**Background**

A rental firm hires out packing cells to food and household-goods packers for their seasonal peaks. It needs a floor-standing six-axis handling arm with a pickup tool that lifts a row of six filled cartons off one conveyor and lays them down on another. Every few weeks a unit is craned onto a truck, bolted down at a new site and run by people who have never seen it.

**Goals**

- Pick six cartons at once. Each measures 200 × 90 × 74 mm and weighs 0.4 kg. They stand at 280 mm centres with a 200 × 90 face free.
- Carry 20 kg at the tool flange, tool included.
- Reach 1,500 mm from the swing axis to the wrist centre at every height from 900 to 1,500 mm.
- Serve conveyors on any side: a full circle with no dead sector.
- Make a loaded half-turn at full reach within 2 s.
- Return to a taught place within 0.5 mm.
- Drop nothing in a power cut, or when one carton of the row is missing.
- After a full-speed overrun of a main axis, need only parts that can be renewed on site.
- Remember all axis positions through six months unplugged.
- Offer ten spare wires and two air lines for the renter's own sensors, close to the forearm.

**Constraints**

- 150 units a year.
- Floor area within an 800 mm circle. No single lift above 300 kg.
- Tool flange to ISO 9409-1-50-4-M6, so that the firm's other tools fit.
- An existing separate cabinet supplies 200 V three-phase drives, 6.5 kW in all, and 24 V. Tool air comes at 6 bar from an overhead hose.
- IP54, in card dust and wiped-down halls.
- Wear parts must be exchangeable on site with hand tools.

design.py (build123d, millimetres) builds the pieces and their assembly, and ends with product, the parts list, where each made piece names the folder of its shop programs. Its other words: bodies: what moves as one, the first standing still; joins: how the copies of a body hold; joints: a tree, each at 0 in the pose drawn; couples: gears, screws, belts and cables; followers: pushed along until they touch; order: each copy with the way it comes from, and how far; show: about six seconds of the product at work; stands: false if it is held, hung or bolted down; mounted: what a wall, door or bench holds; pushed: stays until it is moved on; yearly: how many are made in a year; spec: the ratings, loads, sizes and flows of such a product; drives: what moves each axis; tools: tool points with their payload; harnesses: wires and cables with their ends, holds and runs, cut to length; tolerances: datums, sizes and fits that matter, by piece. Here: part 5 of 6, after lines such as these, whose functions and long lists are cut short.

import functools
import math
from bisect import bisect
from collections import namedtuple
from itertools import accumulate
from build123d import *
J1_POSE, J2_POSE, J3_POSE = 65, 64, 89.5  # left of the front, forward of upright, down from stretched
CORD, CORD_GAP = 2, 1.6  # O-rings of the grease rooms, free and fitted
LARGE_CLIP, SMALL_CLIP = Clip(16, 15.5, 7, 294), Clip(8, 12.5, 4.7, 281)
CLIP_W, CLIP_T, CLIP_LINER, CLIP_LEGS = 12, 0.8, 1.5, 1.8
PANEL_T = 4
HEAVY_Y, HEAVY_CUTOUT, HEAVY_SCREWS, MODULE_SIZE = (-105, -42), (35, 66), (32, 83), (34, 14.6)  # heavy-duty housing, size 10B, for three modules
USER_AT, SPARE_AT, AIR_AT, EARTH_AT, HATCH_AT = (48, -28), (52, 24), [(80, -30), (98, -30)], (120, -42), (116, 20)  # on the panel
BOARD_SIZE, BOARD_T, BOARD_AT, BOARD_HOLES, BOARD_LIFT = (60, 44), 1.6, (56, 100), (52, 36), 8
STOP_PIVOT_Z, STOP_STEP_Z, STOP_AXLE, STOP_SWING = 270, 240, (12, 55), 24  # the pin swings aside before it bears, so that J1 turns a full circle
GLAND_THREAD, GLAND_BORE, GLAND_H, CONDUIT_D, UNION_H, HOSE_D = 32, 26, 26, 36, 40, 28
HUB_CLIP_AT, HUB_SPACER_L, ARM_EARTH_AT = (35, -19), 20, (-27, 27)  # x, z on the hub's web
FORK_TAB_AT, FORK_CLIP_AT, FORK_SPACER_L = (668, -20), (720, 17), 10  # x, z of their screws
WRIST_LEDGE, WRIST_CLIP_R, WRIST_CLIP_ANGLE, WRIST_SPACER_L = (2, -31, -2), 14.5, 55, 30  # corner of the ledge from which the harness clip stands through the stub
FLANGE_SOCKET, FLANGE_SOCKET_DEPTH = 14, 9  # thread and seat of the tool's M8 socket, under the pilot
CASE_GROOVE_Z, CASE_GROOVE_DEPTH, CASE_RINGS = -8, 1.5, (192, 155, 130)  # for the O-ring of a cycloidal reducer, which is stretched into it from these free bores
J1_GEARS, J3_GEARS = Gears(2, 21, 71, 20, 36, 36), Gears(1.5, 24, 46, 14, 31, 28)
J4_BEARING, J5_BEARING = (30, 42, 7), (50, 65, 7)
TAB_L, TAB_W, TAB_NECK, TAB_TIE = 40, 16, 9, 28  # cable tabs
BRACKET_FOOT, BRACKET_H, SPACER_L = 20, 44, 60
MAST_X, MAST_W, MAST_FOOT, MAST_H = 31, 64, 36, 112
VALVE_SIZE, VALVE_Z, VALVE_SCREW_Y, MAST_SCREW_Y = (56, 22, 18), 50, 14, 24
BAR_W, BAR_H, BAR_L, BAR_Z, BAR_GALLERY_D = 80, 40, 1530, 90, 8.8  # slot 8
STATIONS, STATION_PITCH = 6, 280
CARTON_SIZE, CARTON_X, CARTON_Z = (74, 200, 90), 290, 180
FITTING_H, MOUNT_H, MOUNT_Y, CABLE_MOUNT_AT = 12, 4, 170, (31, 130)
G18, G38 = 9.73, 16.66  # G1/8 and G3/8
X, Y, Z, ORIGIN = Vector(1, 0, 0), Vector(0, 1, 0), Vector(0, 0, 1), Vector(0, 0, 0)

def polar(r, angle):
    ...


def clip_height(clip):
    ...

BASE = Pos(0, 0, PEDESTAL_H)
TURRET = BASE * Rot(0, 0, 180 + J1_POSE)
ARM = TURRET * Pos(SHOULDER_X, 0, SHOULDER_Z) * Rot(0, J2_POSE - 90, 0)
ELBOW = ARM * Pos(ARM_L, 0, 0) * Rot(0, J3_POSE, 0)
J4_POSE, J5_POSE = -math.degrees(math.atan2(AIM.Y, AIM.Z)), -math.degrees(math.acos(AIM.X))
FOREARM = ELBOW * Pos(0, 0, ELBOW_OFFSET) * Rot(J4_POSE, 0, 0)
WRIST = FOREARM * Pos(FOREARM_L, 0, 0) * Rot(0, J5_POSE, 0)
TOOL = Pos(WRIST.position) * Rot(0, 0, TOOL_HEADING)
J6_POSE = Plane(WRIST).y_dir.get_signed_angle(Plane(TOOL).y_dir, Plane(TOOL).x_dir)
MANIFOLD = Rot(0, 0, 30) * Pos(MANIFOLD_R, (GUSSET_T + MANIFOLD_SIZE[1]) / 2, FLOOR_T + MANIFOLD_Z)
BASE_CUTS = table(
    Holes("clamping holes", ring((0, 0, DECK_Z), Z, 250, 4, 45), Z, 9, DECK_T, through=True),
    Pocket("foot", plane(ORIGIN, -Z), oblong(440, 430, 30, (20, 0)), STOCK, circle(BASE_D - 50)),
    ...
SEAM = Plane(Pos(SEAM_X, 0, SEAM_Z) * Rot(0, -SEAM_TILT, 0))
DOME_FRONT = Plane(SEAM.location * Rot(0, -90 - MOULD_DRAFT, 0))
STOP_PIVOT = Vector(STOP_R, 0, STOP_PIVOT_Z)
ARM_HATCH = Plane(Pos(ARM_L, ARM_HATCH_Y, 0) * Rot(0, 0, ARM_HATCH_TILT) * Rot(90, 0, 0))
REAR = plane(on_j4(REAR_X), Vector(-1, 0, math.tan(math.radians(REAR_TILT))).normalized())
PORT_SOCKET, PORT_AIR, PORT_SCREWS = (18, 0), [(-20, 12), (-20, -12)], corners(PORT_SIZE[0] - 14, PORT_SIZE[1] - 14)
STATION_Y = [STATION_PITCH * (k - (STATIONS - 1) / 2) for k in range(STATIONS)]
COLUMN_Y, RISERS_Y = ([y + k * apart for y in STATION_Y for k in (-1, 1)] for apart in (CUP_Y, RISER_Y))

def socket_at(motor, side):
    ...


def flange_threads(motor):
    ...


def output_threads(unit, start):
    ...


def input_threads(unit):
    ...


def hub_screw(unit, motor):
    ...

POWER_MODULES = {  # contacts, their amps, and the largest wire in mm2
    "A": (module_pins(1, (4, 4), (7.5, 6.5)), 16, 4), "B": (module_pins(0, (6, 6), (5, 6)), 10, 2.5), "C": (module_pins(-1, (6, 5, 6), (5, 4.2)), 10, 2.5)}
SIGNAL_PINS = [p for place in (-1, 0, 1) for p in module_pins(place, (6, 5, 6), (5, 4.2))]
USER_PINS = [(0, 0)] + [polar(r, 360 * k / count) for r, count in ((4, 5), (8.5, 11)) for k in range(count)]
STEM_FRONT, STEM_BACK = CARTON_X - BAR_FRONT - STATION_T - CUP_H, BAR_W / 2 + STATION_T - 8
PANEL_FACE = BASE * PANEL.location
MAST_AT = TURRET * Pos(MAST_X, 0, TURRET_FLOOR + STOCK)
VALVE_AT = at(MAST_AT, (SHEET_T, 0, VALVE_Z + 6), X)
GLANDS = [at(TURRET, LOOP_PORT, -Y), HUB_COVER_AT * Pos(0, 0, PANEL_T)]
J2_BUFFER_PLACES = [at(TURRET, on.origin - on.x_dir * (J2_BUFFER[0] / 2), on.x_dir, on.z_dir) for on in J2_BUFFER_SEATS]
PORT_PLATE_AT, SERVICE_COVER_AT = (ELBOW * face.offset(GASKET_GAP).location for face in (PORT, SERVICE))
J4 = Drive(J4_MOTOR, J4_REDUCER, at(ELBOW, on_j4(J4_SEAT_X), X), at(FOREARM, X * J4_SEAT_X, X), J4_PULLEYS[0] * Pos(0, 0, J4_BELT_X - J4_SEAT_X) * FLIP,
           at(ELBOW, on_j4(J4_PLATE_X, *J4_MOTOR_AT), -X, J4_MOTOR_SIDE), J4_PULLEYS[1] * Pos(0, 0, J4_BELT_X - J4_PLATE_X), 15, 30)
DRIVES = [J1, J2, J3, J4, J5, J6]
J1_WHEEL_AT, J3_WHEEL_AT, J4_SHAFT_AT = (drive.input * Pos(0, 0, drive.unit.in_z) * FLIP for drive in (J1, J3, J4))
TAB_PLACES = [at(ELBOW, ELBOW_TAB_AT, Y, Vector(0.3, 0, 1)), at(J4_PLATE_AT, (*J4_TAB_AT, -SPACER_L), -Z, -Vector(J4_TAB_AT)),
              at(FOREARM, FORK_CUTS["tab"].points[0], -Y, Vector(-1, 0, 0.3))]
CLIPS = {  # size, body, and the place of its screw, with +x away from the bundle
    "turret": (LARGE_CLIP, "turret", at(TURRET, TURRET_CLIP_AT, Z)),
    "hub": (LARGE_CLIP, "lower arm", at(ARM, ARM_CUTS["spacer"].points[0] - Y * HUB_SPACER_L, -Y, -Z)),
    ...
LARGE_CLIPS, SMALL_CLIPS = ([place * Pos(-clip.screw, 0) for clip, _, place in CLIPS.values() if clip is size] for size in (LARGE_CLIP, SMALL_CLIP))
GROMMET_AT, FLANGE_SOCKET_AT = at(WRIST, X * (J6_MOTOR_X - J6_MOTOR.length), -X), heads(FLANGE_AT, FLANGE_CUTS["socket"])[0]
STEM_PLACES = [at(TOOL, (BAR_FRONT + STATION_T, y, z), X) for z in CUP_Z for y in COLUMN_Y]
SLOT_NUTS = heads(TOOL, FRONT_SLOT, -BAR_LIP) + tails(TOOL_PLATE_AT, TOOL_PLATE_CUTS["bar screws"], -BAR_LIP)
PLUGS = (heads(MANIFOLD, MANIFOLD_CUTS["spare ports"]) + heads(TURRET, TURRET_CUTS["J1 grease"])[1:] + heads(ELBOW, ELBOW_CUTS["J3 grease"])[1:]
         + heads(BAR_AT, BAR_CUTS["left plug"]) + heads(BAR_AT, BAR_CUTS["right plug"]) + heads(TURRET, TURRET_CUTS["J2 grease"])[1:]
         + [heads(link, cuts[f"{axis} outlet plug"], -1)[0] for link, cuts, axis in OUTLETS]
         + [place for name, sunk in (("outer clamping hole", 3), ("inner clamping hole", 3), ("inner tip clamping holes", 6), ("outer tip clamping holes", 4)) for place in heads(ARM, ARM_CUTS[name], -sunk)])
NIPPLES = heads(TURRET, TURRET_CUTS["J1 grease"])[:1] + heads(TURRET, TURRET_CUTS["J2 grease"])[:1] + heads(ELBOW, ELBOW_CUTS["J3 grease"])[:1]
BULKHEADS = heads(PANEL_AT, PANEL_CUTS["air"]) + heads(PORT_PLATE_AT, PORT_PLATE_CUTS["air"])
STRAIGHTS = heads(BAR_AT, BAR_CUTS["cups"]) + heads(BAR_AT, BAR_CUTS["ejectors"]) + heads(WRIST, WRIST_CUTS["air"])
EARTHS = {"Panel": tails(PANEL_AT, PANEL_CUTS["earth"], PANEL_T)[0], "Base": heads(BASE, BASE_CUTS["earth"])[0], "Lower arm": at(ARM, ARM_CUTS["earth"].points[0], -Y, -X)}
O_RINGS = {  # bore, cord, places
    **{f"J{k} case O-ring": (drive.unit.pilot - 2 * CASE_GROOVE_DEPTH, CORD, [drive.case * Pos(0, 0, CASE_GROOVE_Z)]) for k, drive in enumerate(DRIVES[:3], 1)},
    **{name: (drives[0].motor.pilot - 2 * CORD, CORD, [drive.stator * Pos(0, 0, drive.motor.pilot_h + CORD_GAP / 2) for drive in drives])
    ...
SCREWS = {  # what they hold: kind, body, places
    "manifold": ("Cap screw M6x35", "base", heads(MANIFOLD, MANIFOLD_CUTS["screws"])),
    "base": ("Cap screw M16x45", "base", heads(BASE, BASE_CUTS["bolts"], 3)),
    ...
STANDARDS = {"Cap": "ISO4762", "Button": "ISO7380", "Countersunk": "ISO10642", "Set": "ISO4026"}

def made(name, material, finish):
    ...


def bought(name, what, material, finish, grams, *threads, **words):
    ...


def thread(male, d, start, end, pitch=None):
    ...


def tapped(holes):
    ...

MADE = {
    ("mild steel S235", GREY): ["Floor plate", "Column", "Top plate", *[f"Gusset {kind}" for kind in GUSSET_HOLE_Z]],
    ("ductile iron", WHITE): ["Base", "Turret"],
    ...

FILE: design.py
UNITS = [  # motor, grams of stator and shaft; reducer, grams of case, output and input
    ("1.8 kW 8.6 N m 10 A, to 4500 rpm, flange 130, oil seal", (8100, 500), "hollow cycloidal reducer 36.75 to 1, 980 N m, with main bearings and lip seal", (9300, 7800, 1100)),
    ("2.5 kW 11.9 N m 14 A, to 4500 rpm, flange 130, oil seal", (11200, 600), "cycloidal reducer 121 to 1, 1000 N m, with input gear, main bearings and lip seal", (6600, 6200, 220)),
    ("1.2 kW 3.8 N m 6.8 A, to 6000 rpm, flange 80, oil seal", (3600, 330), "hollow cycloidal reducer 69 to 1, 420 N m, with main bearings and lip seal", (3800, 2300, 260)),
    ("400 W 1.27 N m 2.6 A, to 6000 rpm, tapped flange 60", (1450, 150), "strain wave reducer, sealed hollow unit size 32, 50 to 1, 76 N m", (2900, 1060, 400)),
    ("200 W 0.64 N m 1.5 A, to 6500 rpm, flange 60", (1080, 120), "strain wave reducer, sealed unit size 20 with input shaft, 100 to 1, 52 N m", (560, 400, 23)),
    ("400 W 1.27 N m 2.6 A, to 6000 rpm, flange 60, hollow shaft, oil seal", (1450, 150), "strain wave reducer, sealed hollow unit size 20 with guard tube, 50 to 1, 33 N m", (550, 340, 87)),
]
PIECES = {}
for (material, finish), names in MADE.items():
    for name in names:
        PIECES |= made(name, material, finish)
for k, (drive, (motor, motor_g, unit, unit_g)) in enumerate(zip(DRIVES, UNITS), 1):
    motor = f"AC servo motor 200 V {motor}, with 24 V brake and absolute encoder"
    threads = tapped(input_threads(drive.unit) if drive.unit.in_circle else hub_screw(drive.unit, drive.motor)) if drive.unit.bore else ()
    PIECES |= bought(f"J{k} motor", motor, "aluminium", "black paint", motor_g[0], *(tapped(flange_threads(drive.motor)) if drive is J4 else ()))
    PIECES |= bought(f"J{k} rotor", motor, "steel", "steel", motor_g[1])
    PIECES |= bought(f"J{k} reducer case", unit, "alloy steel", "grey steel", unit_g[0])
    PIECES |= bought(f"J{k} reducer output", unit, "alloy steel", "bright steel", unit_g[1], *tapped(output_threads(drive.unit, drive.out_start)))
    PIECES |= bought(f"J{k} reducer input", unit, "alloy steel", "bright steel", unit_g[2], *threads)
for kind, *_ in SCREWS.values():
    PIECES[kind] = {"bought": f"{STANDARDS[kind.split()[0]]} {kind.split()[-1]}"}
for name, size, grams in (("J4", J4_BEARING, 26), ("J5", J5_BEARING, 52)):
    for part in ("outer", "inner"):
        PIECES |= bought(f"{name} bearing {part} ring", "thin section ball bearing {} x {} x {}, sealed".format(*size), "bearing steel", "bright steel", grams / 2)
for name, clip, band, liner in (("Large clip", LARGE_CLIP, 6.8, 1.7), ("Small clip", SMALL_CLIP, 4.8, 1)):
    what = f"P-clip {clip.d} mm, band {CLIP_W} wide, rubber-lined steel, M5"
    PIECES |= bought(name, what, "steel", "zinc steel", band) | bought(f"{name} liner", what, "rubber", "black rubber", liner, flexible=True)
for name, length in (("Tab spacer", SPACER_L), ("Hub spacer", HUB_SPACER_L), ("Fork spacer", FORK_SPACER_L), ("Wrist spacer", WRIST_SPACER_L)):
    PIECES |= bought(name, f"hexagon standoff M5x{length}, male and female", "steel", "zinc steel", 0.4 * length, thread(True, 5, ORIGIN, Z * -6), thread(False, 5, Z * length, Z * max(length - 10, 2)))
M5_STUD, G18_STUD = thread(True, 5, ORIGIN, Z * -4), thread(True, G18, ORIGIN, Z * -7)
PIECES |= {
    "Base dowel": {"bought": "ISO2338 12x30"}, "Tool dowel": {"bought": "ISO2338 6x14"}, "Base washer": {"bought": "ISO7089 M16"}, "Stem nut": {"bought": "ISO4035 M10x1"},
    "Valve nut": {"bought": "ISO4032 M3"}, "Earth nut": {"bought": "ISO4032 M5"},
    **bought("Arm dowel", "diamond locating pin 8 x 16, shank m6, head g6, hardened steel", "steel", "bright steel", 4.6),
    **bought("Wrist dowel", "diamond locating pin 5 x 10, shank m6, head g6, hardened steel", "steel", "bright steel", 1.1),
    **bought("Stop axle", "hardened dowel pin 12 m6 x 55, steel, ISO 8734", "steel", "bright steel", 48.4),
    **bought("Stop dowel", "hardened dowel pin 10 m6 x 30, steel, ISO 8734", "steel", "bright steel", 18.3),
    **bought("J4 key", "parallel key DIN6885 A 3 x 3 x 16, steel C45", "steel C45", "bright steel", 1.08),
    **bought("Rim seal", "V-ring axial lip seal V-325L, nbr", "rubber", "black rubber", 45),
    **bought("Rotary seal", "rotary glide seal for a 63 mm shaft, carbon-filled PTFE ring on an nbr O-ring, to 2 m/s", "rubber", "black rubber", 2),
    **{name: {"bought": f"ORING {bore:g}x{cord:g}"} for name, (bore, cord, _) in O_RINGS.items()},
    **{f"J{k} case O-ring": {"bought": f"ORING {bore}x{CORD}"} for k, bore in enumerate(CASE_RINGS, 1)},
    **bought("J1 seal", "rotary shaft seal 45 x 62 x 8, type A, nbr", "rubber", "black rubber", 25),
    **bought("J3 seal", "rotary shaft seal 30 x 40 x 7, type A, nbr", "rubber", "black rubber", 9),
    **bought("J4 belt", "timing belt HTD 3M, 15 wide, endless, 228 long", "rubber", "black rubber", 9, flexible=True),
    **bought("J5 belt", "timing belt HTD 3M, 9 wide, endless, 474 long", "rubber", "black rubber", 11, flexible=True),
    **bought("Large pulley", "timing pulley HTD 3M, 15 wide, 48 teeth, bore 30, keyway", "aluminium", "aluminium", 48, thread(False, 4, Y * 21, Y * 15)),
    **bought("J4 motor pulley", "timing pulley HTD 3M, 15 wide, 32 teeth, bore 14, keyway", "aluminium", "aluminium", 28, thread(False, 4, Y * 13.5, Y * 7)),
    **bought("Small pulley", "timing pulley HTD 3M, 40 teeth, bore 14, keyway", "aluminium", "aluminium", 35, thread(False, 4, Y * 17.5, Y * 7)),
    **bought("Plug", "taper screw plug R1/8", "steel", "blackened steel", 3, G18_STUD),
    **bought("Fork plug", "taper screw plug R3/8", "aluminium", "aluminium", 3.5, thread(True, G38, ORIGIN, Z * -7)),
    **bought("Grease nipple", "grease nipple G1/8, straight", "steel", "zinc steel", 8, G18_STUD),
    **bought("Manifold outlet", "self-sealing push-in fitting G1/8, 8 mm tube", "brass", "nickel", 16, G18_STUD),
    **bought("Manifold inlet", "push-in elbow G1/8, 10 mm tube, swivelling", "brass", "nickel", 28, thread(True, G18, ORIGIN, Z * -8)),
    **bought("Air bulkhead", "push-in bulkhead union G1/8, 6 mm tube", "brass", "nickel", 14, thread(True, G18, ORIGIN, Z * -5)),
    **bought("Hose union", "hose union M25x1.5, 19 mm hose to 6 mm tube", "brass", "nickel", 140, thread(True, 25, ORIGIN, Z * -12)),
    **bought("Straight fitting", "miniature push-in fitting M5, 4 mm tube", "brass", "nickel", 3, M5_STUD),
    **bought("Tee fitting", "push-in tee M5, 4 mm tube, swivelling", "PBT", "black plastic", 5, M5_STUD),
    **bought("Elbow fitting", "miniature push-in elbow M5, 4 mm tube, swivelling", "PBT", "black plastic", 4, M5_STUD),
    **bought("Air valve", "3/2 solenoid air valve 24 V 1 W, normally open, push-in ports", "aluminium", "grey plastic", 70),
    **bought("Ejector", "compact vacuum ejector 24 V 2 W, 45 l/min from 26 l/min of air, with normally open suction valve, blow-off valve, non-return valve, vacuum switch, filter and M8 socket",
             "PBT", "grey plastic", 80),
    **bought("Flange socket", "M8 flange socket, 6 poles 1.5 A, sealed, body M14x1, with fine-stranded PTFE leads", "brass", "nickel", 9, thread(True, FLANGE_SOCKET, ORIGIN, Z * -7)),
    **bought("Grommet", "slit strain relief grommet for a 7 mm hole, silicone", "silicone", "black rubber", 0.3),
    **bought("Cup stem", "suction cup stem M10x1, M5 port, with a restrictor that shuts off an empty cup", "aluminium", "aluminium", 20, thread(True, 10, ORIGIN, Z * -30, 1), thread(False, 5, Z * -STEM_BACK, Z * (6 - STEM_BACK))),
    **bought("Suction cup", "bellows suction cup 26 mm, silicone, 18 N", "silicone", "white rubber", 3),
    **bought("Slot nut", "T-slot nut, slot 8, M6", "steel", "zinc steel", 11, thread(False, 6, Z * 1.2, Z * -6.4)),
    **bought("Bar cap", "end cap for 40 x 80 profile", "PA6", "light grey plastic", 14),
    **bought("Carton", "filled carton 200 x 74 x 90", "card", "white paper", 400, prop=True),
    **bought("Power connector", "heavy-duty bulkhead connector size 10B, two levers, gasket, coding pins, frame with earth terminals and three male crimp modules: "
             "8 x 16 A 400 V to 4 mm2, 12 x 10 A 250 V and 17 x 10 A 160 V to 2.5 mm2", "aluminium", "light grey paint", 230),
    **bought("Signal connector", "heavy-duty EMC bulkhead connector size 10B, two levers, gasket, coding pins, three female crimp modules 17 x 10 A 160 V", "aluminium", "light grey paint", 230),
    **bought("User socket", "round flange socket with gasket, 17 solder contacts 5 A", "aluminium", "nickel", 38),
    **bought("Blanking cap", "blanking cap for a 24 mm hole", "rubber", "light grey rubber", 5),
    **bought("Hand hole cap", "blanking cap for a 44 mm hole", "rubber", "light grey rubber", 11),
    **bought("Cable gland", "swivelling conduit gland M32x1.5 for corrugated conduit NW29, sealed, IP66", "brass", "nickel", 120, thread(True, GLAND_THREAD, ORIGIN, Z * -10)),
    **bought("Gland nut", "lock nut M32x1.5", "brass", "nickel", 12, thread(False, GLAND_THREAD, ORIGIN, Z * 4)),
    **bought("Tie mount", "cable tie mount 13 x 13 for bonding, heat-stabilised", "PA6", "white plastic", 0.3),
    **bought("Backup cell", "lithium primary cell ER14505 3.6 V 2.4 Ah", "steel", "blue plastic", 19),
    **bought("Cell holder", "battery holder 1 x AA, 57 x 17, spring contacts and leads", "ABS", "black plastic", 5),
    **bought("Board spacer", "hexagon standoff M3x8, male and female", "brass", "nickel", 1.5, thread(True, 3, ORIGIN, Z * -6), thread(False, 3, Z * BOARD_LIFT, Z * (BOARD_LIFT - 6))),
}


def one(*names):
    return [f"{name}-1" for name in names]


def many(name, last, first=1):
    return [f"{name}-{k}" for k in range(first, last + 1)]


def screw_names(job):
    kind, _, places = SCREWS[job]
    before = sum(len(p) for other, _, p in list(SCREWS.values())[:list(SCREWS).index(job)] if other == kind)
    return many(kind, before + len(places), before + 1)


def point(place, *p):
    return [round(v, 3) for v in (place * Pos(Vector(*p))).position]


def direction(place, way):
    return [round(v, 6) for v in (place * Pos(Vector(way).normalized())).position - place.position]


CUPS, COLUMNS = len(STEM_PLACES), len(COLUMN_Y)
BODIES = {
    "base": one("Base"),
    "turret": one("Turret", "Turret dome", "Shoulder cap", "Cable mast", "Air valve", "Cable gland", "Hose union", "J1 seal", "J1 reducer case", "J1 motor", "J2 reducer case", "J2 motor")
    + one("Turret dome gasket", "Dome front gasket", "Shoulder cap gasket", "J1 case O-ring", "J2 case O-ring", "Stop axle")
    + ["Plug-5", "Plug-9", *many("Grease nipple", 2), *many("Valve nut", 2), *many("Motor O-ring", 2), *many("J2 buffer", 2)],
    "lower arm": one("Lower arm", "Hub cover", "Hub gasket", "Gland nut", "Arm cover", "Arm gasket", "J3 cable tube", "J3 tube O-ring", "J2 reducer output", "J3 reducer output")
    + one("J2 pressure ring", "J3 pressure ring", "Hub spacer", "Hand hole cap") + ["Cable gland-2", *many("Plug", 18, 11), *many("Arm dowel", 3, 2), *many("Outlet O-ring", 3, 2)],
    "elbow": one("Elbow housing", "Elbow dome", "Rear cover", "Port plate", "Service cover", "J3 seal", "J3 reducer case", "J3 motor", "J4 reducer case", "J4 motor", "J4 motor plate",
                 "J4 bearing outer ring", "J4 belt", "Tab spacer", "Elbow dome gasket", "Rear cover gasket", "Port gasket", "Service gasket", "J3 case O-ring", "J3 motor O-ring")
    + one("J3 stop", "J3 buffer") + ["Plug-6", "Grease nipple-3", "User socket-2", *many("Air bulkhead", 4, 3), *many("Cable tab", 2), *many("Stop dowel", 2)],
    "forearm": one("Forearm tube", "Fork", "J4 cable tube", "J4 reducer output", "J5 reducer case", "J5 motor", "J5 motor plate", "J5 belt", "Wrist stub", "J5 bearing inner ring")
    + ["Cable tab-3", "Fork spacer-1", *many("Tube bush", 2), *many("Side cover", 2), *many("Side cover gasket", 2), *many("Wrist dowel", 2), *many("Fork plug", 6)],
    "wrist": one("Wrist body", "Wrist cover", "J5 reducer output", "J5 bearing outer ring", "J6 reducer case", "J6 motor", "Air collar", "Wrist spacer", "Grommet", "Wrist cover gasket")
    + [f"Straight fitting-{COLUMNS + 3}", "Wrist dowel-3", *many("Port O-ring", 3, 2), *many("Rotary seal", 2)],
    "tool": one("Tool flange", "J6 reducer output", "Port O-ring", "Centring ring", "Tool dowel", "Tool plate", "Tool bar", "Flange socket") + many("Plug", 8, 7) + many("Tie mount", 4) + ["Wrist dowel-4"] + [
        copy for name, count in (("Slot nut", len(SLOT_NUTS)), ("Bar cap", 2), ("Station plate", STATIONS), ("Cup stem", CUPS), ("Stem nut", CUPS),
                                 ("Suction cup", CUPS), ("Tee fitting", COLUMNS + 1), ("Elbow fitting", COLUMNS), ("Straight fitting", COLUMNS + 2), ("Ejector hanger", 2),
                                 ("Ejector", 2)) for copy in many(name, count)],
    "J1 input": one("J1 reducer input", "J1 centre gear"), "J1 rotor": one("J1 rotor", "J1 pinion"),
    "J2 rotor": one("J2 rotor", "J2 reducer input"),
    "J3 input": one("J3 reducer input", "J3 centre gear"), "J3 rotor": one("J3 rotor", "J3 pinion"),
    "J4 input": one("J4 reducer input", "J4 drive shaft", "J4 bearing inner ring", "J4 key", "Large pulley"), "J4 rotor": one("J4 rotor", "J4 motor pulley"),
    "J5 input": ["J5 reducer input-1", "Small pulley-1"], "J5 rotor": ["J5 rotor-1", "Small pulley-2"],
    "J6 rotor": one("J6 rotor", "J6 reducer input"),
    "stop pin": one("Stop pin"),
    **{f"carton {k}": [f"Carton-{k}"] for k in range(1, STATIONS + 1)},
}
for job, (_, body, _) in SCREWS.items():
    BODIES[body] += screw_names(job)
CLIP_NAMES = dict(zip(CLIPS, [[f"{size} clip-{k}", f"{size} clip liner-{k}"] for size, places in (("Large", LARGE_CLIPS), ("Small", SMALL_CLIPS)) for k in range(1, len(places) + 1)]))
for name, (_, body, _) in CLIPS.items():
    BODIES[body] += CLIP_NAMES[name]

# ======================================================================== Motion
LINKS = list(BODIES)[:7]
# Rated torque: the motor's, times the whole ratio, times 0.8 (cycloidal) or 0.7 to 0.75 (strain wave), or the reducer's rating if that is less.
AXES = [  # link, axis, limits, angle as drawn, reducer ratio, rated and peak torque, speed
    (TURRET, Z, (-180, 180), J1_POSE, 36.75, 850, 2400, 190),
    (ARM, Y, (-105, 155), J2_POSE, 121, 1000, 2500, 205),
    (ELBOW, Y, (-150, 163), J3_POSE, 69, 400, 1000, 210),
    (FOREARM, X, (-270, 270), J4_POSE, -50, 66, 200, 400),
    (WRIST, Y, (-145, 145), J5_POSE, -100, 48, 107, 360),
    (TOOL, X, (-360, 360), J6_POSE, -50, 33, 73, 610),
]

FIRST_STAGES = {1: {"ratio": -J1_GEARS.wheel / J1_GEARS.pinion, "between": one("J1 pinion", "J1 centre gear")},
                3: {"ratio": -J3_GEARS.wheel / J3_GEARS.pinion, "between": one("J3 pinion", "J3 centre gear")},
                4: {"belt": "J4 belt-1", "between": one("J4 motor pulley", "Large pulley")},
                5: {"belt": "J5 belt-1", "between": ["Small pulley-2", "Small pulley-1"]}}
JOINTS, COUPLES, MOTORS = [], [], []
for k, (drive, (link, way, limits, pose, ratio, rated, peak, speed)) in enumerate(zip(DRIVES, AXES), 1):
    hinge = {"type": "hinge", "axis": direction(link, way)}
    carrier = next(body for body in LINKS if f"J{k} motor-1" in BODIES[body])
    JOINTS.append({"name": f"J{k}", "on": LINKS[k - 1], "moves": LINKS[k], "at": point(drive.case, Z * 10), "range": [round(limit - pose, 1) for limit in limits], **hinge})
    JOINTS.append({"name": f"J{k} rotor", "on": carrier, "moves": f"J{k} rotor", "at": point(drive.rotor, ORIGIN), **hinge})
    COUPLES.append({"follows": f"J{k} input" if k in FIRST_STAGES else f"J{k} rotor", "drive": f"J{k}", "ratio": ratio, "between": one(f"J{k} reducer input", f"J{k} reducer output"), "unit": True})
    if k in FIRST_STAGES:
        JOINTS.append({"name": f"J{k} input", "on": carrier, "moves": f"J{k} input", "at": point(drive.input, ORIGIN), **hinge})
        COUPLES.append({"follows": f"J{k} rotor", "drive": f"J{k} input", **FIRST_STAGES[k]})
    MOTORS.append({"joint": f"J{k}", "by": one(f"J{k} motor", f"J{k} rotor"), "rated": rated, "peak": peak, "speed": speed, "brake": True})
JOINTS.append({"name": "stop pin", "type": "hinge", "on": "turret", "moves": "stop pin", "at": point(TURRET, STOP_PIVOT), "axis": direction(TURRET, X), "range": [-STOP_SWING, STOP_SWING], "holds_by": "load"})
for k, y in enumerate(STATION_Y, 1):
    JOINTS.append({"name": f"carton {k}", "type": "slide", "on": "tool", "moves": f"carton {k}", "at": point(TOOL, CARTON_X, y, CARTON_Z), "axis": direction(TOOL, X), "range": [0, 60], "loose": True})

GUSSET_NAMES = many("Gusset A", 3) + one("Gusset B", "Gusset C", "Gusset D")
JOINS = [
    *[["Column-1", other, "weld"] for other in one("Floor plate", "Top plate")],  # MAG fillets
    *[[gusset, other, "weld"] for gusset in GUSSET_NAMES for other in one("Floor plate", "Column", "Top plate")],
    *[[dowel, "Top plate-1", "press"] for dowel in many("Base dowel", 2)],
    *[[*one(a, b), "press"] for a, b in (("J1 seal", "Turret"), ("J3 seal", "Elbow housing"), ("J1 cable tube", "Base"), ("J3 cable tube", "Lower arm"), ("Rim seal", "Base"), ("Stop axle", "Turret"),
                                         ("J4 bearing inner ring", "J4 drive shaft"), ("J5 bearing outer ring", "Wrist body"), ("Tool dowel", "Tool flange"), ("Blanking cap", "Panel"),
                                         ("Hand hole cap", "Lower arm"), ("J3 buffer", "J3 stop"), ("Grommet", "J6 motor"))],
    *[[dowel, link, "press"] for dowel, link in zip(many("Arm dowel", 3) + many("Wrist dowel", 4), one("Base", "Lower arm", "Lower arm", "Forearm tube", "Forearm tube", "Wrist body", "Tool flange"))],
    *[[copy, f"{on}-1", "press"] for name, on in (("Stop dowel", "Elbow housing"), ("Tube bush", "J4 cable tube")) for copy in many(name, 2)],
    [*one("J4 cable tube", "Forearm tube"), "glue"],  # retaining compound, cured in a centring jig
    *[[mount, "Tool bar-1", "glue"] for mount in many("Tie mount", 4)],  # epoxy
    *[[holder, "Battery drawer-1", "glue"] for holder in many("Cell holder", 2)],  # adhesive tape
    *[[cell, holder, "snap"] for cell, holder in zip(many("Backup cell", 2), many("Cell holder", 2))],
    *[[f"{cover} gasket-{k}", f"{link}-1", "glue"] for cover, k, link in (  # self-adhesive
        ("Turret dome", 1, "Turret"), ("Dome front", 1, "Turret"), ("Shoulder cap", 1, "Turret"), ("Elbow dome", 1, "Elbow housing"), ("Rear cover", 1, "Elbow housing"),
        ("Side cover", 1, "Fork"), ("Side cover", 2, "Fork"), ("Wrist cover", 1, "Wrist body"))],
    *[[cap, "Tool bar-1", "press"] for cap in many("Bar cap", 2)],
    *[[cup, stem, "press"] for cup, stem in zip(many("Suction cup", CUPS), many("Cup stem", CUPS))],
]


# ======================================================================== Order of assembly
def put(names, link=None, way=Z, travel=60):
    names = names if isinstance(names, list) else [names if names[0] == "@" or names[-1].isdigit() else f"{names}-1"]
    return {"put": names, "from": direction(link, way), "travel": travel} if link else {"put": names}


def tighten(job, further=0):
    kind, _, places = SCREWS[job]
    return put(screw_names(job), places[0], Z, int(kind.split("x")[-1]) + 8 + further)


def lead_in(name, link, *moves):
    """Several straight moves (way, length), from its place outward."""
    return {"put": [name], "path": [[round(length * v, 3) for v in direction(link, way)] for way, length in moves]}


def belt_on(name):
    return {"put": one(name), "in_place": "wound"}  # the endless belt goes on with its second pulley, and the motor is then drawn back in its slots


def clip_on(name):
    return [put(CLIP_NAMES[name], CLIPS[name][2]), tighten(f"{name} clip")]


def group(name, *steps):
    return {"group": name, "steps": list(steps)}


def reducer_parts(k):
    return one(f"J{k} reducer case", f"J{k} reducer output", f"J{k} reducer input")


def motor_parts(k):
    return one(f"J{k} motor", f"J{k} rotor")


ARM_ORDER = [  # built on a stand, and lifted onto the pedestal when it is wired and closed
    # J1
    group("J1 reducer", put(reducer_parts(1)), put("J1 case O-ring", BASE), put("J1 centre gear", BASE), tighten("J1 gear")),
    group("turret", put("Turret"), put("J1 seal", BASE, Z, 250), put("@J1 reducer", BASE, -Z, 120), tighten("J1 case"), put(["Plug-5", "Grease nipple-1"], BASE, Z, 200),
          put("Grease nipple-2", NIPPLES[1]), put("Plug-9", PLUGS[8]), put("Cable gland", TURRET, -Y), tighten("near lifting threads"), tighten("far lifting threads"),
          put("Stop pin", TURRET, -Z, 110), put("Stop axle", TURRET, X, 80)),
    put("Base"), put(one("J1 cable tube", "Arm dowel", "Outlet O-ring", "Rim seal"), BASE, Z, 150), put("J1 tube O-ring", BASE, Z, 150), put("Plug-10", BASE, Y),
    put("@turret", BASE, Z, 200), tighten("J1 output"),
    group("J1 motor", put(motor_parts(1)), put("J1 pinion", BASE, -Z), tighten("J1 pinion")),
    put("Motor O-ring-1", BASE, Z, 300), put("@J1 motor", BASE, Z, 300), tighten("J1 motor"),
    group("mast", put("Cable mast"), put("Air valve", TURRET, X), tighten("valve"), put(many("Valve nut", 2), TURRET, -X)),
    lead_in("@mast", TURRET, (Z, 40), (-X, 16), (Z, 220)), tighten("mast", 420), put("Hose union", TURRET, -Y),
    put("Cable bracket", BASE, X), tighten("bracket"), put(many("Board spacer", 4), BASE, X), put("Battery board", BASE, X), tighten("board"),
    tighten("base earth"), put("Box gasket-1", BASE, X), put("Connector box", BASE, X, 90), tighten("box"),
    # J2
    *[step for k in (1, 2) for step in (put(f"J2 buffer-{k}", J2_BUFFER_PLACES[k - 1], X, 30), tighten(f"J2 buffer {k}", 30))],
    group("J2 motor", put(motor_parts(2)), put("J2 reducer input", TURRET, -Y), tighten("J2 hub")),
    group("J2 reducer", put(reducer_parts(2)[:2]), put("J2 case O-ring", TURRET, Y)),
    put("@J2 reducer", TURRET, -Y, 100), tighten("J2 case"), put("Motor O-ring-2", TURRET, Y, 160), put("@J2 motor", TURRET, Y, 160), tighten("J2 motor"),
    group("lower arm", put("Lower arm"), put(["J3 cable tube-1", *many("Arm dowel", 3, 2), *many("Outlet O-ring", 3, 2), *many("Plug", 16, 14)], ARM, Y, 80), put("J3 tube O-ring", ARM, Y, 110),
          put(many("Plug", 12, 11), ARM, -Z), put(["Plug-13", *many("Plug", 18, 17)], ARM, -Y)),
    put("@lower arm", ARM, -Y, 100), put("J2 pressure ring", ARM, -Y, 90), tighten("J2 output"),
    put("Hub spacer", ARM, -Y, 90), tighten("arm earth"),
    # J3 and J4
    group("J3 reducer", put(reducer_parts(3)), put("J3 case O-ring", ELBOW, Y), put("J3 centre gear", ELBOW, Y), tighten("J3 gear")),
    group("J3 motor", put(motor_parts(3)), put("J3 pinion", ELBOW, -Y), tighten("J3 pinion")),
    group("J4 reducer", put(reducer_parts(4)), put("J4 drive shaft", ELBOW, -X), tighten("J4 shaft"),
          put(one("J4 bearing outer ring", "J4 bearing inner ring"), ELBOW, -X), put("J4 key", J4_SHAFT_AT, X, 20)),
    group("J4 motor", put("J4 motor plate"), put(motor_parts(4), ELBOW, X), tighten("J4 motor, outer pair"),  # finger-tight
          put("J4 motor pulley", ELBOW, -X), tighten("J4 small pulley"), put("Tab spacer", ELBOW, -X)),
    group("elbow", put("Elbow housing"), put("J3 seal", ELBOW, -Y, 80), put("@J3 reducer", ELBOW, -Y, 130), tighten("J3 case"),
          put(many("Stop dowel", 2), ELBOW, -Y), put("J3 stop", ELBOW, -Y), tighten("J3 stop"), put("J3 buffer", ELBOW, -Y),
          put("@J4 reducer", ELBOW, X, 260), tighten("J4 case"), put("@J4 motor", ELBOW, -X, 260), tighten("J4 plate"),  # the bearing centres the plate before it is clamped
          put("Large pulley", ELBOW, -X, 100), tighten("J4 large pulley"), belt_on("J4 belt"), tighten("J4 motor, inner pair"),  # all four are torqued with the belt tight
          put("J3 motor O-ring", ELBOW, Y, 80), put("@J3 motor", ELBOW, Y, 120), tighten("J3 motor"), put(["Plug-6", "Grease nipple-3"], ELBOW, Y),
          lead_in("Cable tab-1", ELBOW, (Y, 4), (-Z, 12), (Y, 60)), tighten("elbow tab"),
          put("Cable tab-2", ELBOW, -X), tighten("J4 tab")),
    put("@elbow", ELBOW, Y, 140), put("J3 pressure ring", ARM, -Y, 80), tighten("J3 output"),
    group("forearm", put("Forearm tube"), put(one("J4 cable tube", "Wrist dowel"), FOREARM, -X), put("Wrist dowel-2", FOREARM, X), put("Tube bush-2", FOREARM, X, 140)),
    put("@forearm", FOREARM, X, 260), tighten("J4 output", 140), lead_in("Tube bush-1", ELBOW, (-X, 10), (Z, 30), (-X, 60)),
    put("Fork", FOREARM, X), tighten("fork", 270), put(many("Fork plug", 6), FOREARM, X),
    # J5 and J6
    group("wrist", put("Wrist body"), put(one("J5 bearing outer ring", "J5 bearing inner ring"), WRIST, -Y), put("Wrist dowel-3", WRIST, Y), put(f"Straight fitting-{COLUMNS + 3}", WRIST, -X, 100)),
    group("J5 motor", put("J5 motor plate"), put(motor_parts(5), FOREARM, -Y), tighten("J5 motor"), put("Small pulley-2", FOREARM, Y), tighten("J5 motor pulley")),
    group("flange", put("Tool flange"), put("Wrist dowel-4", TOOL, -X), put(one("Tool dowel", "Port O-ring"), TOOL, X)),
    group("J6 motor", put(motor_parts(6)), put("J6 reducer input", WRIST, X), tighten("J6 hub")),
    group("collar", put("Air collar"), tighten("air plug"), put("Port O-ring-3", WRIST, -X), put("Rotary seal-1", WRIST, -X), put("Rotary seal-2", WRIST, X)),
    put("@wrist", FOREARM, X, 140), put(reducer_parts(5), FOREARM, Y), tighten("J5 case"), tighten("J5 output"), put("Wrist stub", FOREARM, -Y), tighten("stub"),
    put("@J6 motor", WRIST, -X, 150), tighten("J6 motor"), put("Port O-ring-2", WRIST, X), put(reducer_parts(6)[:2], WRIST, X),
    put("@collar", WRIST, X), tighten("J6 case"), put("@flange", WRIST, X), tighten("flange"), put("Flange socket", WRIST, X), put("Grommet", WRIST, -X, 20),
    put("@J5 motor", FOREARM, Y, 130), put("Small pulley-1", FOREARM, Y), tighten("J5 input pulley"), belt_on("J5 belt"), tighten("J5 plate"), put("Cable tab-3", FOREARM, -Y), tighten("fork tab"),
    put(one("Fork spacer", "Wrist spacer"), FOREARM, -Y),
    # The harnesses go in here, through the loose hub cover, and are clipped; then liner, panels and covers
    *[step for name in CLIPS for step in clip_on(name)],
    group("hub cover", put("Hub cover"), put("Cable gland-2", ARM, -Y), put("Gland nut", ARM, Y)), put("Hub gasket", ARM, -Y), put("@hub cover", ARM, -Y), tighten("hub cover"),
    put("Base liner", BASE, -Z), tighten("liner"),
    group("drawer", put("Battery drawer"), put("Drawer gasket", BASE, -X), put(many("Cell holder", 2), BASE, -Y), put(many("Backup cell", 2), BASE, -Y)),
    group("panel", put("Panel"), put([*one("Power connector", "Signal connector", "User socket", "Blanking cap"), *many("Air bulkhead", 2)], BASE, X), put("@drawer", BASE, X),
          *[tighten(job, 40) for job in ("connectors", "base socket", "battery drawer", "earth stud")], put("Earth nut", BASE, X)),
    put("Box gasket-2", BASE, X), put("@panel", BASE, X), tighten("panel"),
    group("port", put("Port plate"), put(["User socket-2", *many("Air bulkhead", 4, 3)], ELBOW, Y), tighten("elbow socket")),
    put("Port gasket", ELBOW, Y), put("@port", ELBOW, Y), tighten("port plate"),
    put("Turret dome gasket", TURRET, SEAM.z_dir, 150), put("Dome front gasket", TURRET, DOME_FRONT.z_dir, 30), put("Shoulder cap gasket", TURRET, Y, 220), put("Elbow dome gasket", ELBOW, Y, 130),
    put("Rear cover gasket", ELBOW, REAR.z_dir, 130), put("Service gasket", ELBOW, -Y), put("Side cover gasket-1", FOREARM, Y), put("Side cover gasket-2", FOREARM, -Y),
    put("Wrist cover gasket", WRIST, -X, 80),
    put("Turret dome", TURRET, SEAM.z_dir, 150), tighten("turret dome"), put("Shoulder cap", TURRET, Y, 220), tighten("shoulder cap"), put("Hand hole cap", ARM, -Y),
    put("Arm gasket", ARM, ARM_HATCH.z_dir), put("Arm cover", ARM, ARM_HATCH.z_dir), tighten("arm cover"), put("Elbow dome", ELBOW, Y, 130), tighten("elbow dome"),
    put("Rear cover", ELBOW, -X, 130), tighten("rear cover"), put("Service cover", ELBOW, -Y), tighten("service cover"),
    put("Side cover-1", FOREARM, Y), tighten("left cover"), put("Side cover-2", FOREARM, -Y), tighten("right cover"), put("Wrist cover", WRIST, -X, 80), tighten("wrist cover"),
]
ORDER = [
    put("Floor plate"), put("Column", BASE), put(GUSSET_NAMES, BASE, Z, 900), put("Top plate", BASE),
    group("manifold", put("Manifold"), put(many("Manifold outlet", 5), MANIFOLD, X), put("Manifold outlet-6", MANIFOLD), put("Manifold inlet", MANIFOLD, -Z), put(many("Plug", 4), MANIFOLD, -Y)),
    put("@manifold", MANIFOLD, Y), tighten("manifold"), put(many("Base dowel", 2), BASE),
    *[step for step in ARM_ORDER if "group" in step], group("arm", *[step for step in ARM_ORDER if "put" in step]), put("@arm", BASE, Z, 30),
    *[lead_in(name, BASE, (Z, 52), (Y * p.Y, 250)) for name, p in zip(many("Base washer", 4) + screw_names("base"), 2 * BASE_CUTS["bolts"].points)],
    group("tool", put("Tool bar"), put(many("Slot nut", len(SLOT_NUTS)), TOOL, Y, BAR_L + 30), put("Plug-7", TOOL, Y), put("Plug-8", TOOL, -Y), put("Bar cap-1", TOOL, Y), put("Bar cap-2", TOOL, -Y),
          put(many("Straight fitting", COLUMNS), TOOL), put(many("Straight fitting", COLUMNS + 2, COLUMNS + 1) + many("Tie mount", 4), TOOL, -Z),
          put(many("Station plate", STATIONS) + many("Ejector hanger", 2), TOOL, X), tighten("stations"), put(many("Cup stem", CUPS), TOOL, X), put(many("Stem nut", CUPS), TOOL, -X),
          put(many("Tee fitting", COLUMNS) + many("Elbow fitting", COLUMNS), TOOL, -X), put(many("Suction cup", CUPS), TOOL, X), put(many("Ejector", 2), TOOL, -X), tighten("ejectors"),
          put("Tool plate", TOOL, -X), tighten("bar"), put(f"Tee fitting-{COLUMNS + 1}", TOOL, X)),
    put("Centring ring", TOOL, X), put("@tool", TOOL, X), tighten("tool plate"), put(many("Carton", STATIONS), TOOL, X),
]

# ======================================================================== Wiring
# The cabinet, with its six servo amplifiers, brake outputs and two-channel stop circuit, ends at the two main connectors.
# Power connector: for each motor U, V, W from its amplifier (200 V; 10, 14, 6.8, 2.6, 1.5 and 2.6 A), earth, and its brake (24 V, 0.3 to 0.9 A).
# Its module A (16 A) takes the phases and earths of J1 and J2, B (10 A) the phases of J3 to J6, and C (10 A) their earths and all brakes.
# Panel, base and lower arm have earth wires of their own; the other links are earthed through their motors' bare flanges. The fuses are in the cabinet.
# Signal connector: for each encoder 5 V, 0.1 A, an RS-485 pair, and the drain of its screen, which the cabinet's cable carries on to the earth bar.
# Battery board: 3.6 V, 0.1 mA to each encoder, as a third pair inside the same screen.
# User sockets: 17 wires (24 V, 0.5 A) and two air lines from the base to the elbow. The air valve (24 V, 40 mA) and the tool (24 V, 0.2 A) hang on the signal connector.
# Tool air, 6 bar: overhead hose, shut-off valve, hose through J2 to J5, rotary feed in J6, two ejectors; their vacuum reaches the cups through the bar.
# The shut-off and suction valves are open without current, so a power cut keeps the grip; if the air fails or an ejector clogs, its non-return valve shuts the gallery.
# Each ejector's vacuum switch reports the grip, and their blow-off valves release it. The six tool wires pass through the hollow J6 drive to a socket in the flange.
# Through J1, J3, J4 and J6 the fine-stranded wires lie loose and greased, so that each twists by itself; round J2 they run in a conduit, with a clip behind each gland.
# At J5 they wind round the axis in the right cheek, and a loop that rolls along the cheek takes up the slack.
# Forearm and wrist have a harness of their own, which parts under the rear cover. Gaskets, the conduit and the rim seal close all rooms.
MOTOR_WIRES = [(14, 10, 16, 0.9), (12, 14, 16, 0.9), (18, 6.8, 24, 0.4), (22, 2.6, 24, 0.3), (22, 1.5, 24, 0.3), (22, 2.6, 24, 0.3)]  # AWG and amps of phases and brake
TOOL_WIRES = [("TOOL_24V", "brown", 0.1), ("TOOL_0V", "blue", 0.2), ("SUCTION_OFF", "white", 0.05), ("BLOW_OFF", "grey", 0.05), ("GRIP1", "black", 0.01), ("GRIP2", "pink", 0.01)]
TIE_HEIGHTS = (12, 9.5, 6.7)  # of the bundle's middle over each tab
PARTINGS = [(-4, 8, 114), (-42, 8, 108), (-43, 8, 124), (-22, 8, 108), (-21, 8, 124)]  # the hose union and four wire-to-wire plug pairs, each of another size
PARTING_PLUGS = {"motor 5": "Micro-Fit 2x3", "encoder 5": "Micro-Fit 2x5", "motor 6": "Micro-Fit 2x4", "encoder 6": "Micro-Fit 2x7"}  # the last takes the tool's wires too
TOOL_PARTING = (-62, 33, 0)  # in the wrist cover


def end(on, by, place, p, out, row=None, **words):
    return {"on": on, "by": by, "at": point(place, p), "out": direction(place, out), **({"row": direction(place, row)} if row else {}), **words}


def hold(place, p, along, **words):
    return {**words, "at": point(place, p), "along": direction(place, along)}


def via(link, *points):
    return [point(link, p) for p in points]


def clipped(name):
    clip, _, place = CLIPS[name]
    return hold(place, (-clip.screw, 0, clip_height(clip)), Y, by=CLIP_NAMES[name][1], after=CLIP_NAMES[name][1])


def pinned(on, by, place, pins, depth, **words):
    return end(on, by, place, (0, sum(y for _, y in pins) / len(pins), -depth), -Z, pins={str(k): point(place, *p, -depth) for k, p in enumerate(pins, 1)}, **words)


def parting(k, by, out, mates):
    return {"by": by, "body": "elbow", "at": point(ELBOW, PARTINGS[k]), "out": direction(ELBOW, out), "row": direction(ELBOW, X), "mates": mates, "fitted_in_place": True}


def tool_parting(out, mates):
    return {"by": "Micro-Fit 2x3", "body": "wrist", "at": point(WRIST, TOOL_PARTING), "out": direction(WRIST, out), "row": direction(WRIST, X), "mates": mates, "fitted_in_place": True}


def tool_wires(a, b, first_a=0, first_b=0, awg=28):
    return [[net, f"{a}.{first_a + pin}", f"{b}.{first_b + pin}", f"AWG{awg} PTFE flex {colour}", load] for pin, (net, colour, load) in enumerate(TOOL_WIRES, 1)]


def hose(d, a="a", b="b", material="PU"):
    return {"kind": f"{material} hose {d}x{HOSE_BORE[d]}", "d": d, "from": a, "to": b}


def encoder_cable(a, first, b, cores):
    return {"kind": "7x0.08 screened robot cable, three twisted pairs and drain", "d": 3.2, "from": a, "to": b,
            "cores": [[net, str(first + pin), str(pin), colour, load] for pin, (net, colour, load) in enumerate(cores, 1)]}


def air_line(name, d, a, b, *way, **words):
    return {"name": name, "ends": {"a": a, "b": b}, "runs": [["a", *way, "b"]], "cables": [hose(d)], **words}


def covered(cover, *run):
    return {"via": list(run), "cover": cover}


HOSE_BORE = {4: 2.5, 6: 4, HOSE_D: 19}
EARTH_PINS = [(8 * k, -31) for k in (-1, 0, 1)]
POWER_AT = PANEL_FACE * Pos(HEAVY_Y[0], 0)
ENDS = {
    **{f"{name} earth": end(f"{name}-1", "ring M5", place, ORIGIN, -X, Z) for name, place in EARTHS.items()},
    **{f"power {name}": pinned("Power connector-1", "ferrule", POWER_AT, pins, 12, amps=amps, mm2=mm2) for name, (pins, amps, mm2) in POWER_MODULES.items()},
    "power frame": pinned("Power connector-1", "ferrule", POWER_AT, EARTH_PINS, 12, mm2=4),
    "signal": pinned("Signal connector-1", "ferrule", PANEL_FACE * Pos(HEAVY_Y[1], 0), SIGNAL_PINS, 12, amps=10, mm2=2.5),
    "user in": pinned("User socket-1", "solder", PANEL_FACE * Pos(*USER_AT), USER_PINS, 8),
    "user out": pinned("User socket-2", "solder", PORT_PLATE_AT * Pos(*PORT_SOCKET, PANEL_T), USER_PINS, 8),
    **{f"air {k}": end(f"Air bulkhead-{k}", "fitting", place, Z * -12, -Z) for k, place in enumerate(BULKHEADS, 1)},
    "battery": {"board": "Battery board-1", "ref": "J3", "fitted_in_place": True},
    "coil": end("Air valve-1", "lead", VALVE_AT, (0, VALVE_SIZE[1] / 2 + 18, VALVE_SIZE[2] / 2), Y, X),
    "valve": end("Air valve-1", "fitting", VALVE_AT, (VALVE_SIZE[0] / 2, 0, VALVE_SIZE[2] / 2), X),
    "screens": {"by": "strip", "at": point(BASE, 236, -36, 104), "along": direction(BASE, (-1, 0, -1))},
    "union": parting(0, "fitting", Y, "Wrist.union"),
}
WRIST_ENDS = {"union": parting(0, "fitting", -Y, "Arm.union"), "tool": tool_parting(-Z, "Flange.plug"),
              "wrist air": end(f"Straight fitting-{COLUMNS + 3}", "fitting", STRAIGHTS[-1], Z * FITTING_H, Z, after=f"Straight fitting-{COLUMNS + 3}")}
WIRES = [[f"USER{k}", f"user in.{k}", f"user out.{k}", "AWG26 PTFE flex grey", 0.5] for k in range(1, len(USER_PINS) + 1)]
WIRES += [["VALVE+", "signal.31", "coil.1", "AWG26 PTFE flex red", 0.04], ["VALVE-", "signal.32", "coil.2", "AWG26 PTFE flex black", 0.04], *tool_wires("signal", "encoder 6", 34, 7)]
WIRES += [["PE", f"power frame.{k}", f"{name} earth.1", f"AWG{awg} PTFE flex 600 V green-yellow", 0] for k, (name, awg) in enumerate(zip(EARTHS, (12, 12, 16)), 1)]
CABLES = [hose(6, "air 1", "air 3"), hose(6, "air 2", "air 4"), hose(4, "valve", "union")]
WRIST_WIRES, WRIST_CABLES = tool_wires("encoder 6 plug", "tool", 7), [hose(4, "union", "wrist air", "soft PTFE")]  # the hose passes the warm J5 and J6 motors
for k, (drive, (phase, amps, brake, brake_amps)) in enumerate(zip(DRIVES, MOTOR_WIRES), 1):
    for name, plug, side in ((f"motor {k}", "Mega-Fit 2x3" if drive.motor.side > 100 else "Mini-Fit 2x3", 1), (f"encoder {k}", "Micro-Fit 2x4", -1)):
        ENDS[name] = end(f"J{k} motor-1", plug, drive.stator, socket_at(drive.motor, side), X, Y, fitted_in_place=k in (3, 4))
        if name in PARTING_PLUGS:
            pair = list(PARTING_PLUGS).index(name) + 1, PARTING_PLUGS[name]
            WRIST_ENDS |= {name: ENDS[name], f"{name} plug": parting(*pair, -Y, f"Arm.{name}")}
            ENDS[name] = parting(*pair, Y, f"Wrist.{name} plug")
    leads = [("U", phase, "red", amps), ("V", phase, "white", amps), ("W", phase, "black", amps), ("PE", phase, "green-yellow", 0), ("BRAKE+", brake, "brown", brake_amps), ("BRAKE-", brake, "blue", brake_amps)]
    for pin, (net, awg, colour, load) in enumerate(leads, 1):
        net, wire = f"J{k}_{net}" if load else net, [f"motor {k}.{pin}", f"AWG{awg} PTFE flex 600 V {colour}", load]
        module = "power " + ("A" if k < 3 and pin < 5 else "B" if pin < 4 else "C")
        WIRES.append([net, f"{module}.{sum(source.startswith(module) for _, source, *_ in WIRES) + 1}", *wire])
        if k > 4:
            WRIST_WIRES.append([net, f"motor {k} plug.{pin}", *wire])
    cores = [(f"J{k}_5V", "red", 0.1), (f"J{k}_0V", "black", 0.1), (f"J{k}_D+", "blue", 0.02), (f"J{k}_D-", "white", 0.02), (f"J{k}_SCREEN", "grey", 0), ("BAT+", "orange", 0.001), ("BAT-", "violet", 0.001)]
    sources = [f"signal.{5 * k - 4 + i}" for i in range(5)] + [f"battery.{2 * k - 1}", f"battery.{2 * k}"]
    WIRES += [[net, source, f"screens.{7 * k - 7 + pin}", f"AWG28 PTFE {colour}", load] for pin, (source, (net, colour, load)) in enumerate(zip(sources, cores), 1)]
    CABLES.append(encoder_cable("screens", 7 * k - 7, f"encoder {k}", cores))
    if k > 4:
        WRIST_CABLES.append(encoder_cable(f"encoder {k} plug", 0, f"encoder {k}", cores))
HOLDS = {
    "power": hold(BASE, (240, -68, 62), (-0.2, 1, -0.3)),
    "box": hold(BASE, (205, 0, 42), -X),
    "base": hold(BASE, (185, 0, 42), -X, tie="Cable bracket-1"),
    "mast": hold(MAST_AT, (-10, 0, MAST_H - 12), Z, tie="Cable mast-1"),
    "turret": hold(MAST_AT, (-10, 0, MAST_H + 8), Z),
    **{name: hold(place, Z * 8, Z, by=f"Cable gland-{k}") for k, (name, place) in enumerate(zip(("gland", "hub"), GLANDS), 1)},
    **{f"{name} clip": clipped(name) for name in CLIPS},
    **{f"tab {k}": hold(place, (TAB_TIE, 0, z), X, tie=f"Cable tab-{k}") for k, (place, z) in enumerate(zip(TAB_PLACES, TIE_HEIGHTS), 1)},
    "arm": hold(CLIPS["hub"][2], (-LARGE_CLIP.screw, 20, clip_height(LARGE_CLIP)), Y),
    "elbow": hold(TAB_PLACES[0], (TAB_TIE + 12, 0, TIE_HEIGHTS[0]), X),
    "barrel": hold(ELBOW, (78, 58, 100), X),
    "rear": hold(ELBOW, (-28, 58, 90), Z),
}
WRIST_HOLDS = {"fan": hold(ELBOW, (-34, -52, 142), Z), **{name: HOLDS.pop(name) for name in ("tab 2", "tab 3", "fork clip", "wrist clip")},
               "stub": hold(WRIST, (-10, -60, -2), (0.55, 0.6, -0.6)), "wrist": hold(WRIST, (-27, -33, -20), (-1, 0.1, -0.1))}
RUNS = [
    *[[f"power {name}", length, "power"] for name, length in (("A", 64), ("B", 58), ("C", 56), ("frame", 60))], ["power", 88, "box"],
    ["signal", 70, "screens", 85, "box"], ["user in", 95, *via(BASE, (246, 18, 50)), "box"],
    ["air 1", 130, *via(BASE, (248, 60, 40), (240, 14, 38)), "box"], ["air 2", 145, *via(BASE, (243, 75, 36), (236, 18, 32)), "box"],
    ["battery", 125, *via(BASE, (258, 30, 104), (256, -16, 120)), "screens"], covered("braid", "box", 20, "base"),
    ["Panel earth", 150, *via(BASE, (268, 70, 26), (238, 20, 26)), "box"], ["Base earth", 130, *via(BASE, (226, 60, 28), (232, 20, 30)), "box"], ["arm", 115, *via(ARM, (64, -162, 20), (30, -156, 34)), "Lower arm earth"],
    ["base", 740, *via(BASE, (135, 25, 24), (80, 95, 17), (-10, 120, 17), (-90, 70, 17), (-65, 2, 16), (-8, 0, 40), (0, 0, 90), (0, 0, 180)), "mast", 20, "turret"],
    ["turret", 80, *via(TURRET, (10, -8, 330)), "motor 1"], ["turret", 85, *via(TURRET, (8, 8, 330)), "encoder 1"],
    covered("ties", "turret", 380, *via(TURRET, (70, 14, 345), (140, 2, 350), (185, 4, 378), (196, 50, 390), (200, 140, 395)), "motor 2"),
    covered("ties", "turret", 370, *via(TURRET, (70, 14, 355), (135, 4, 360), (170, 6, 382), (180, 50, 392), (182, 140, 396)), "encoder 2"),
    ["coil", 60, *via(TURRET, (42, 18, 284)), "turret"], ["valve", 110, *via(TURRET, (42, 50, 258), (30, 28, 280)), "turret"],
    covered("braid", "turret", 196, *via(TURRET, (30, -8, 336), (20, -42, 332), (2, -66, 288)), "turret clip", 76, "gland"),
    covered("conduit 29", "gland", 640, *via(TURRET, (4, -320, 282), (98, -420, 372), (191, -320, 461)), "hub"),
    covered("braid", "hub", 76, "hub clip", 20, "arm", 378, "arm clip"),
    ["arm clip", 830, *via(ARM, (600, -142, 6), (680, -122, 0), (742, -108, 0), (769, -70, 0)), *via(ELBOW, (0, 40, 0), (0, 112, -4), (-20, 146, -34), (-44, 112, -52), (-56, 70, -10)), "tab 1", 12, "elbow"],
    ["motor 3", 149, *via(ELBOW, (-18, 146, 12), (-18, 85, 26)), "elbow"], ["encoder 3", 149, *via(ELBOW, (-22, 146, 8), (-22, 85, 22)), "elbow"],
    ["elbow", 145, *via(ELBOW, (-4, 56, 104), (41, 61, 101)), "barrel"],
    ["barrel", 95, *via(ELBOW, (135, 56, 106)), "motor 4"], ["barrel", 100, *via(ELBOW, (135, 54, 120)), "encoder 4"], ["barrel", 125, *via(ELBOW, (108, 56, 130), (92, 72, 166)), "user out"],
    ["barrel", 160, *via(ELBOW, (114, 54, 128), (85, 66, 158), (58, 74, 160)), "air 3"], ["barrel", 195, *via(ELBOW, (124, 56, 140), (90, 66, 184), (58, 74, 184)), "air 4"],
    ["elbow", 32, "rear"], *[["rear", length, name] for name, length in zip(("union", *PARTING_PLUGS), (66, 55, 65, 50, 63))],
]
WRIST_RUNS = [
    ["union", 78, "fan", 43, *via(ELBOW, (-30, -48, 160)), "tab 2"], *[[f"{name} plug", length, "fan"] for name, length in zip(PARTING_PLUGS, (70, 65, 70, 65))],
    ["tab 2", 722, *via(FOREARM, (0, 0, 0), (280, 0, 0), (400, 0, 0), (480, -12, 0), (580, -40, 4), (612, -62, -3)), "tab 3"],
    ["tab 3", 175, *via(FOREARM, (660, -66, 0), (640, -60, 18), (590, -44, 18), (566, -30, 2)), "motor 5"],
    ["tab 3", 182, *via(FOREARM, (664, -66, 2), (640, -62, 22), (590, -44, 26), (566, -28, 24)), "encoder 5"],
    ["tab 3", 180, *via(FOREARM, (678, -70, -19), (735, -68, -19), (757, -71, 5), (738, -77, 29)), "fork clip"],
    ["fork clip", 400, *via(FOREARM, (680, -78, 32), (640, -78, -2), (680, -78, -37), (805, -78, -34), (837, -78, 0), (812, -78, 27)), "wrist clip"],
    ["wrist clip", 66, *via(WRIST, (-3, -78, 28), (-13, -77, 22), (-17, -71, 11)), "stub", 47, *via(WRIST, (-6, -50, -9), (-15, -36, -18)), "wrist"],
    ["wrist", 56, *via(WRIST, (-56, -42, -16)), "motor 6"], ["wrist", 68, *via(WRIST, (-50, -39, -14), (-62, -44, 0)), "encoder 6"], ["stub", 51, *via(WRIST, (2, -44, -12)), "wrist air"],
    ["wrist", 112, *via(WRIST, (-50, -26, -32), (-62, 0, -37), (-62, 30, -28)), "tool"],
]
TEE_PORT = Vector(0, 11, 8)
HARNESSES = [
    {"name": "Arm", "after": "Wrist spacer-1", "ends": ENDS, "holds": HOLDS, "runs": RUNS, "wires": WIRES, "cables": CABLES},
    {"name": "Wrist", "after": "Wrist spacer-1", "ends": WRIST_ENDS, "holds": WRIST_HOLDS, "runs": WRIST_RUNS, "wires": WRIST_WIRES, "cables": WRIST_CABLES},
    {"name": "Flange", "after": "Wrist spacer-1", "wires": tool_wires("socket", "plug", awg=30),
     "ends": {"socket": pinned("Flange socket-1", "lead", FLANGE_SOCKET_AT, [polar(0.8, 60 * k) for k in range(6)], 7), "plug": tool_parting(Z, "Wrist.tool")},
     "holds": {"grommet": hold(GROMMET_AT, Z * -2, Z, by="Grommet-1")}, "runs": [["socket", 162, "grommet", 85, *via(WRIST, (-84, 10, 16), (-68, 28, 28)), "plug"]]},
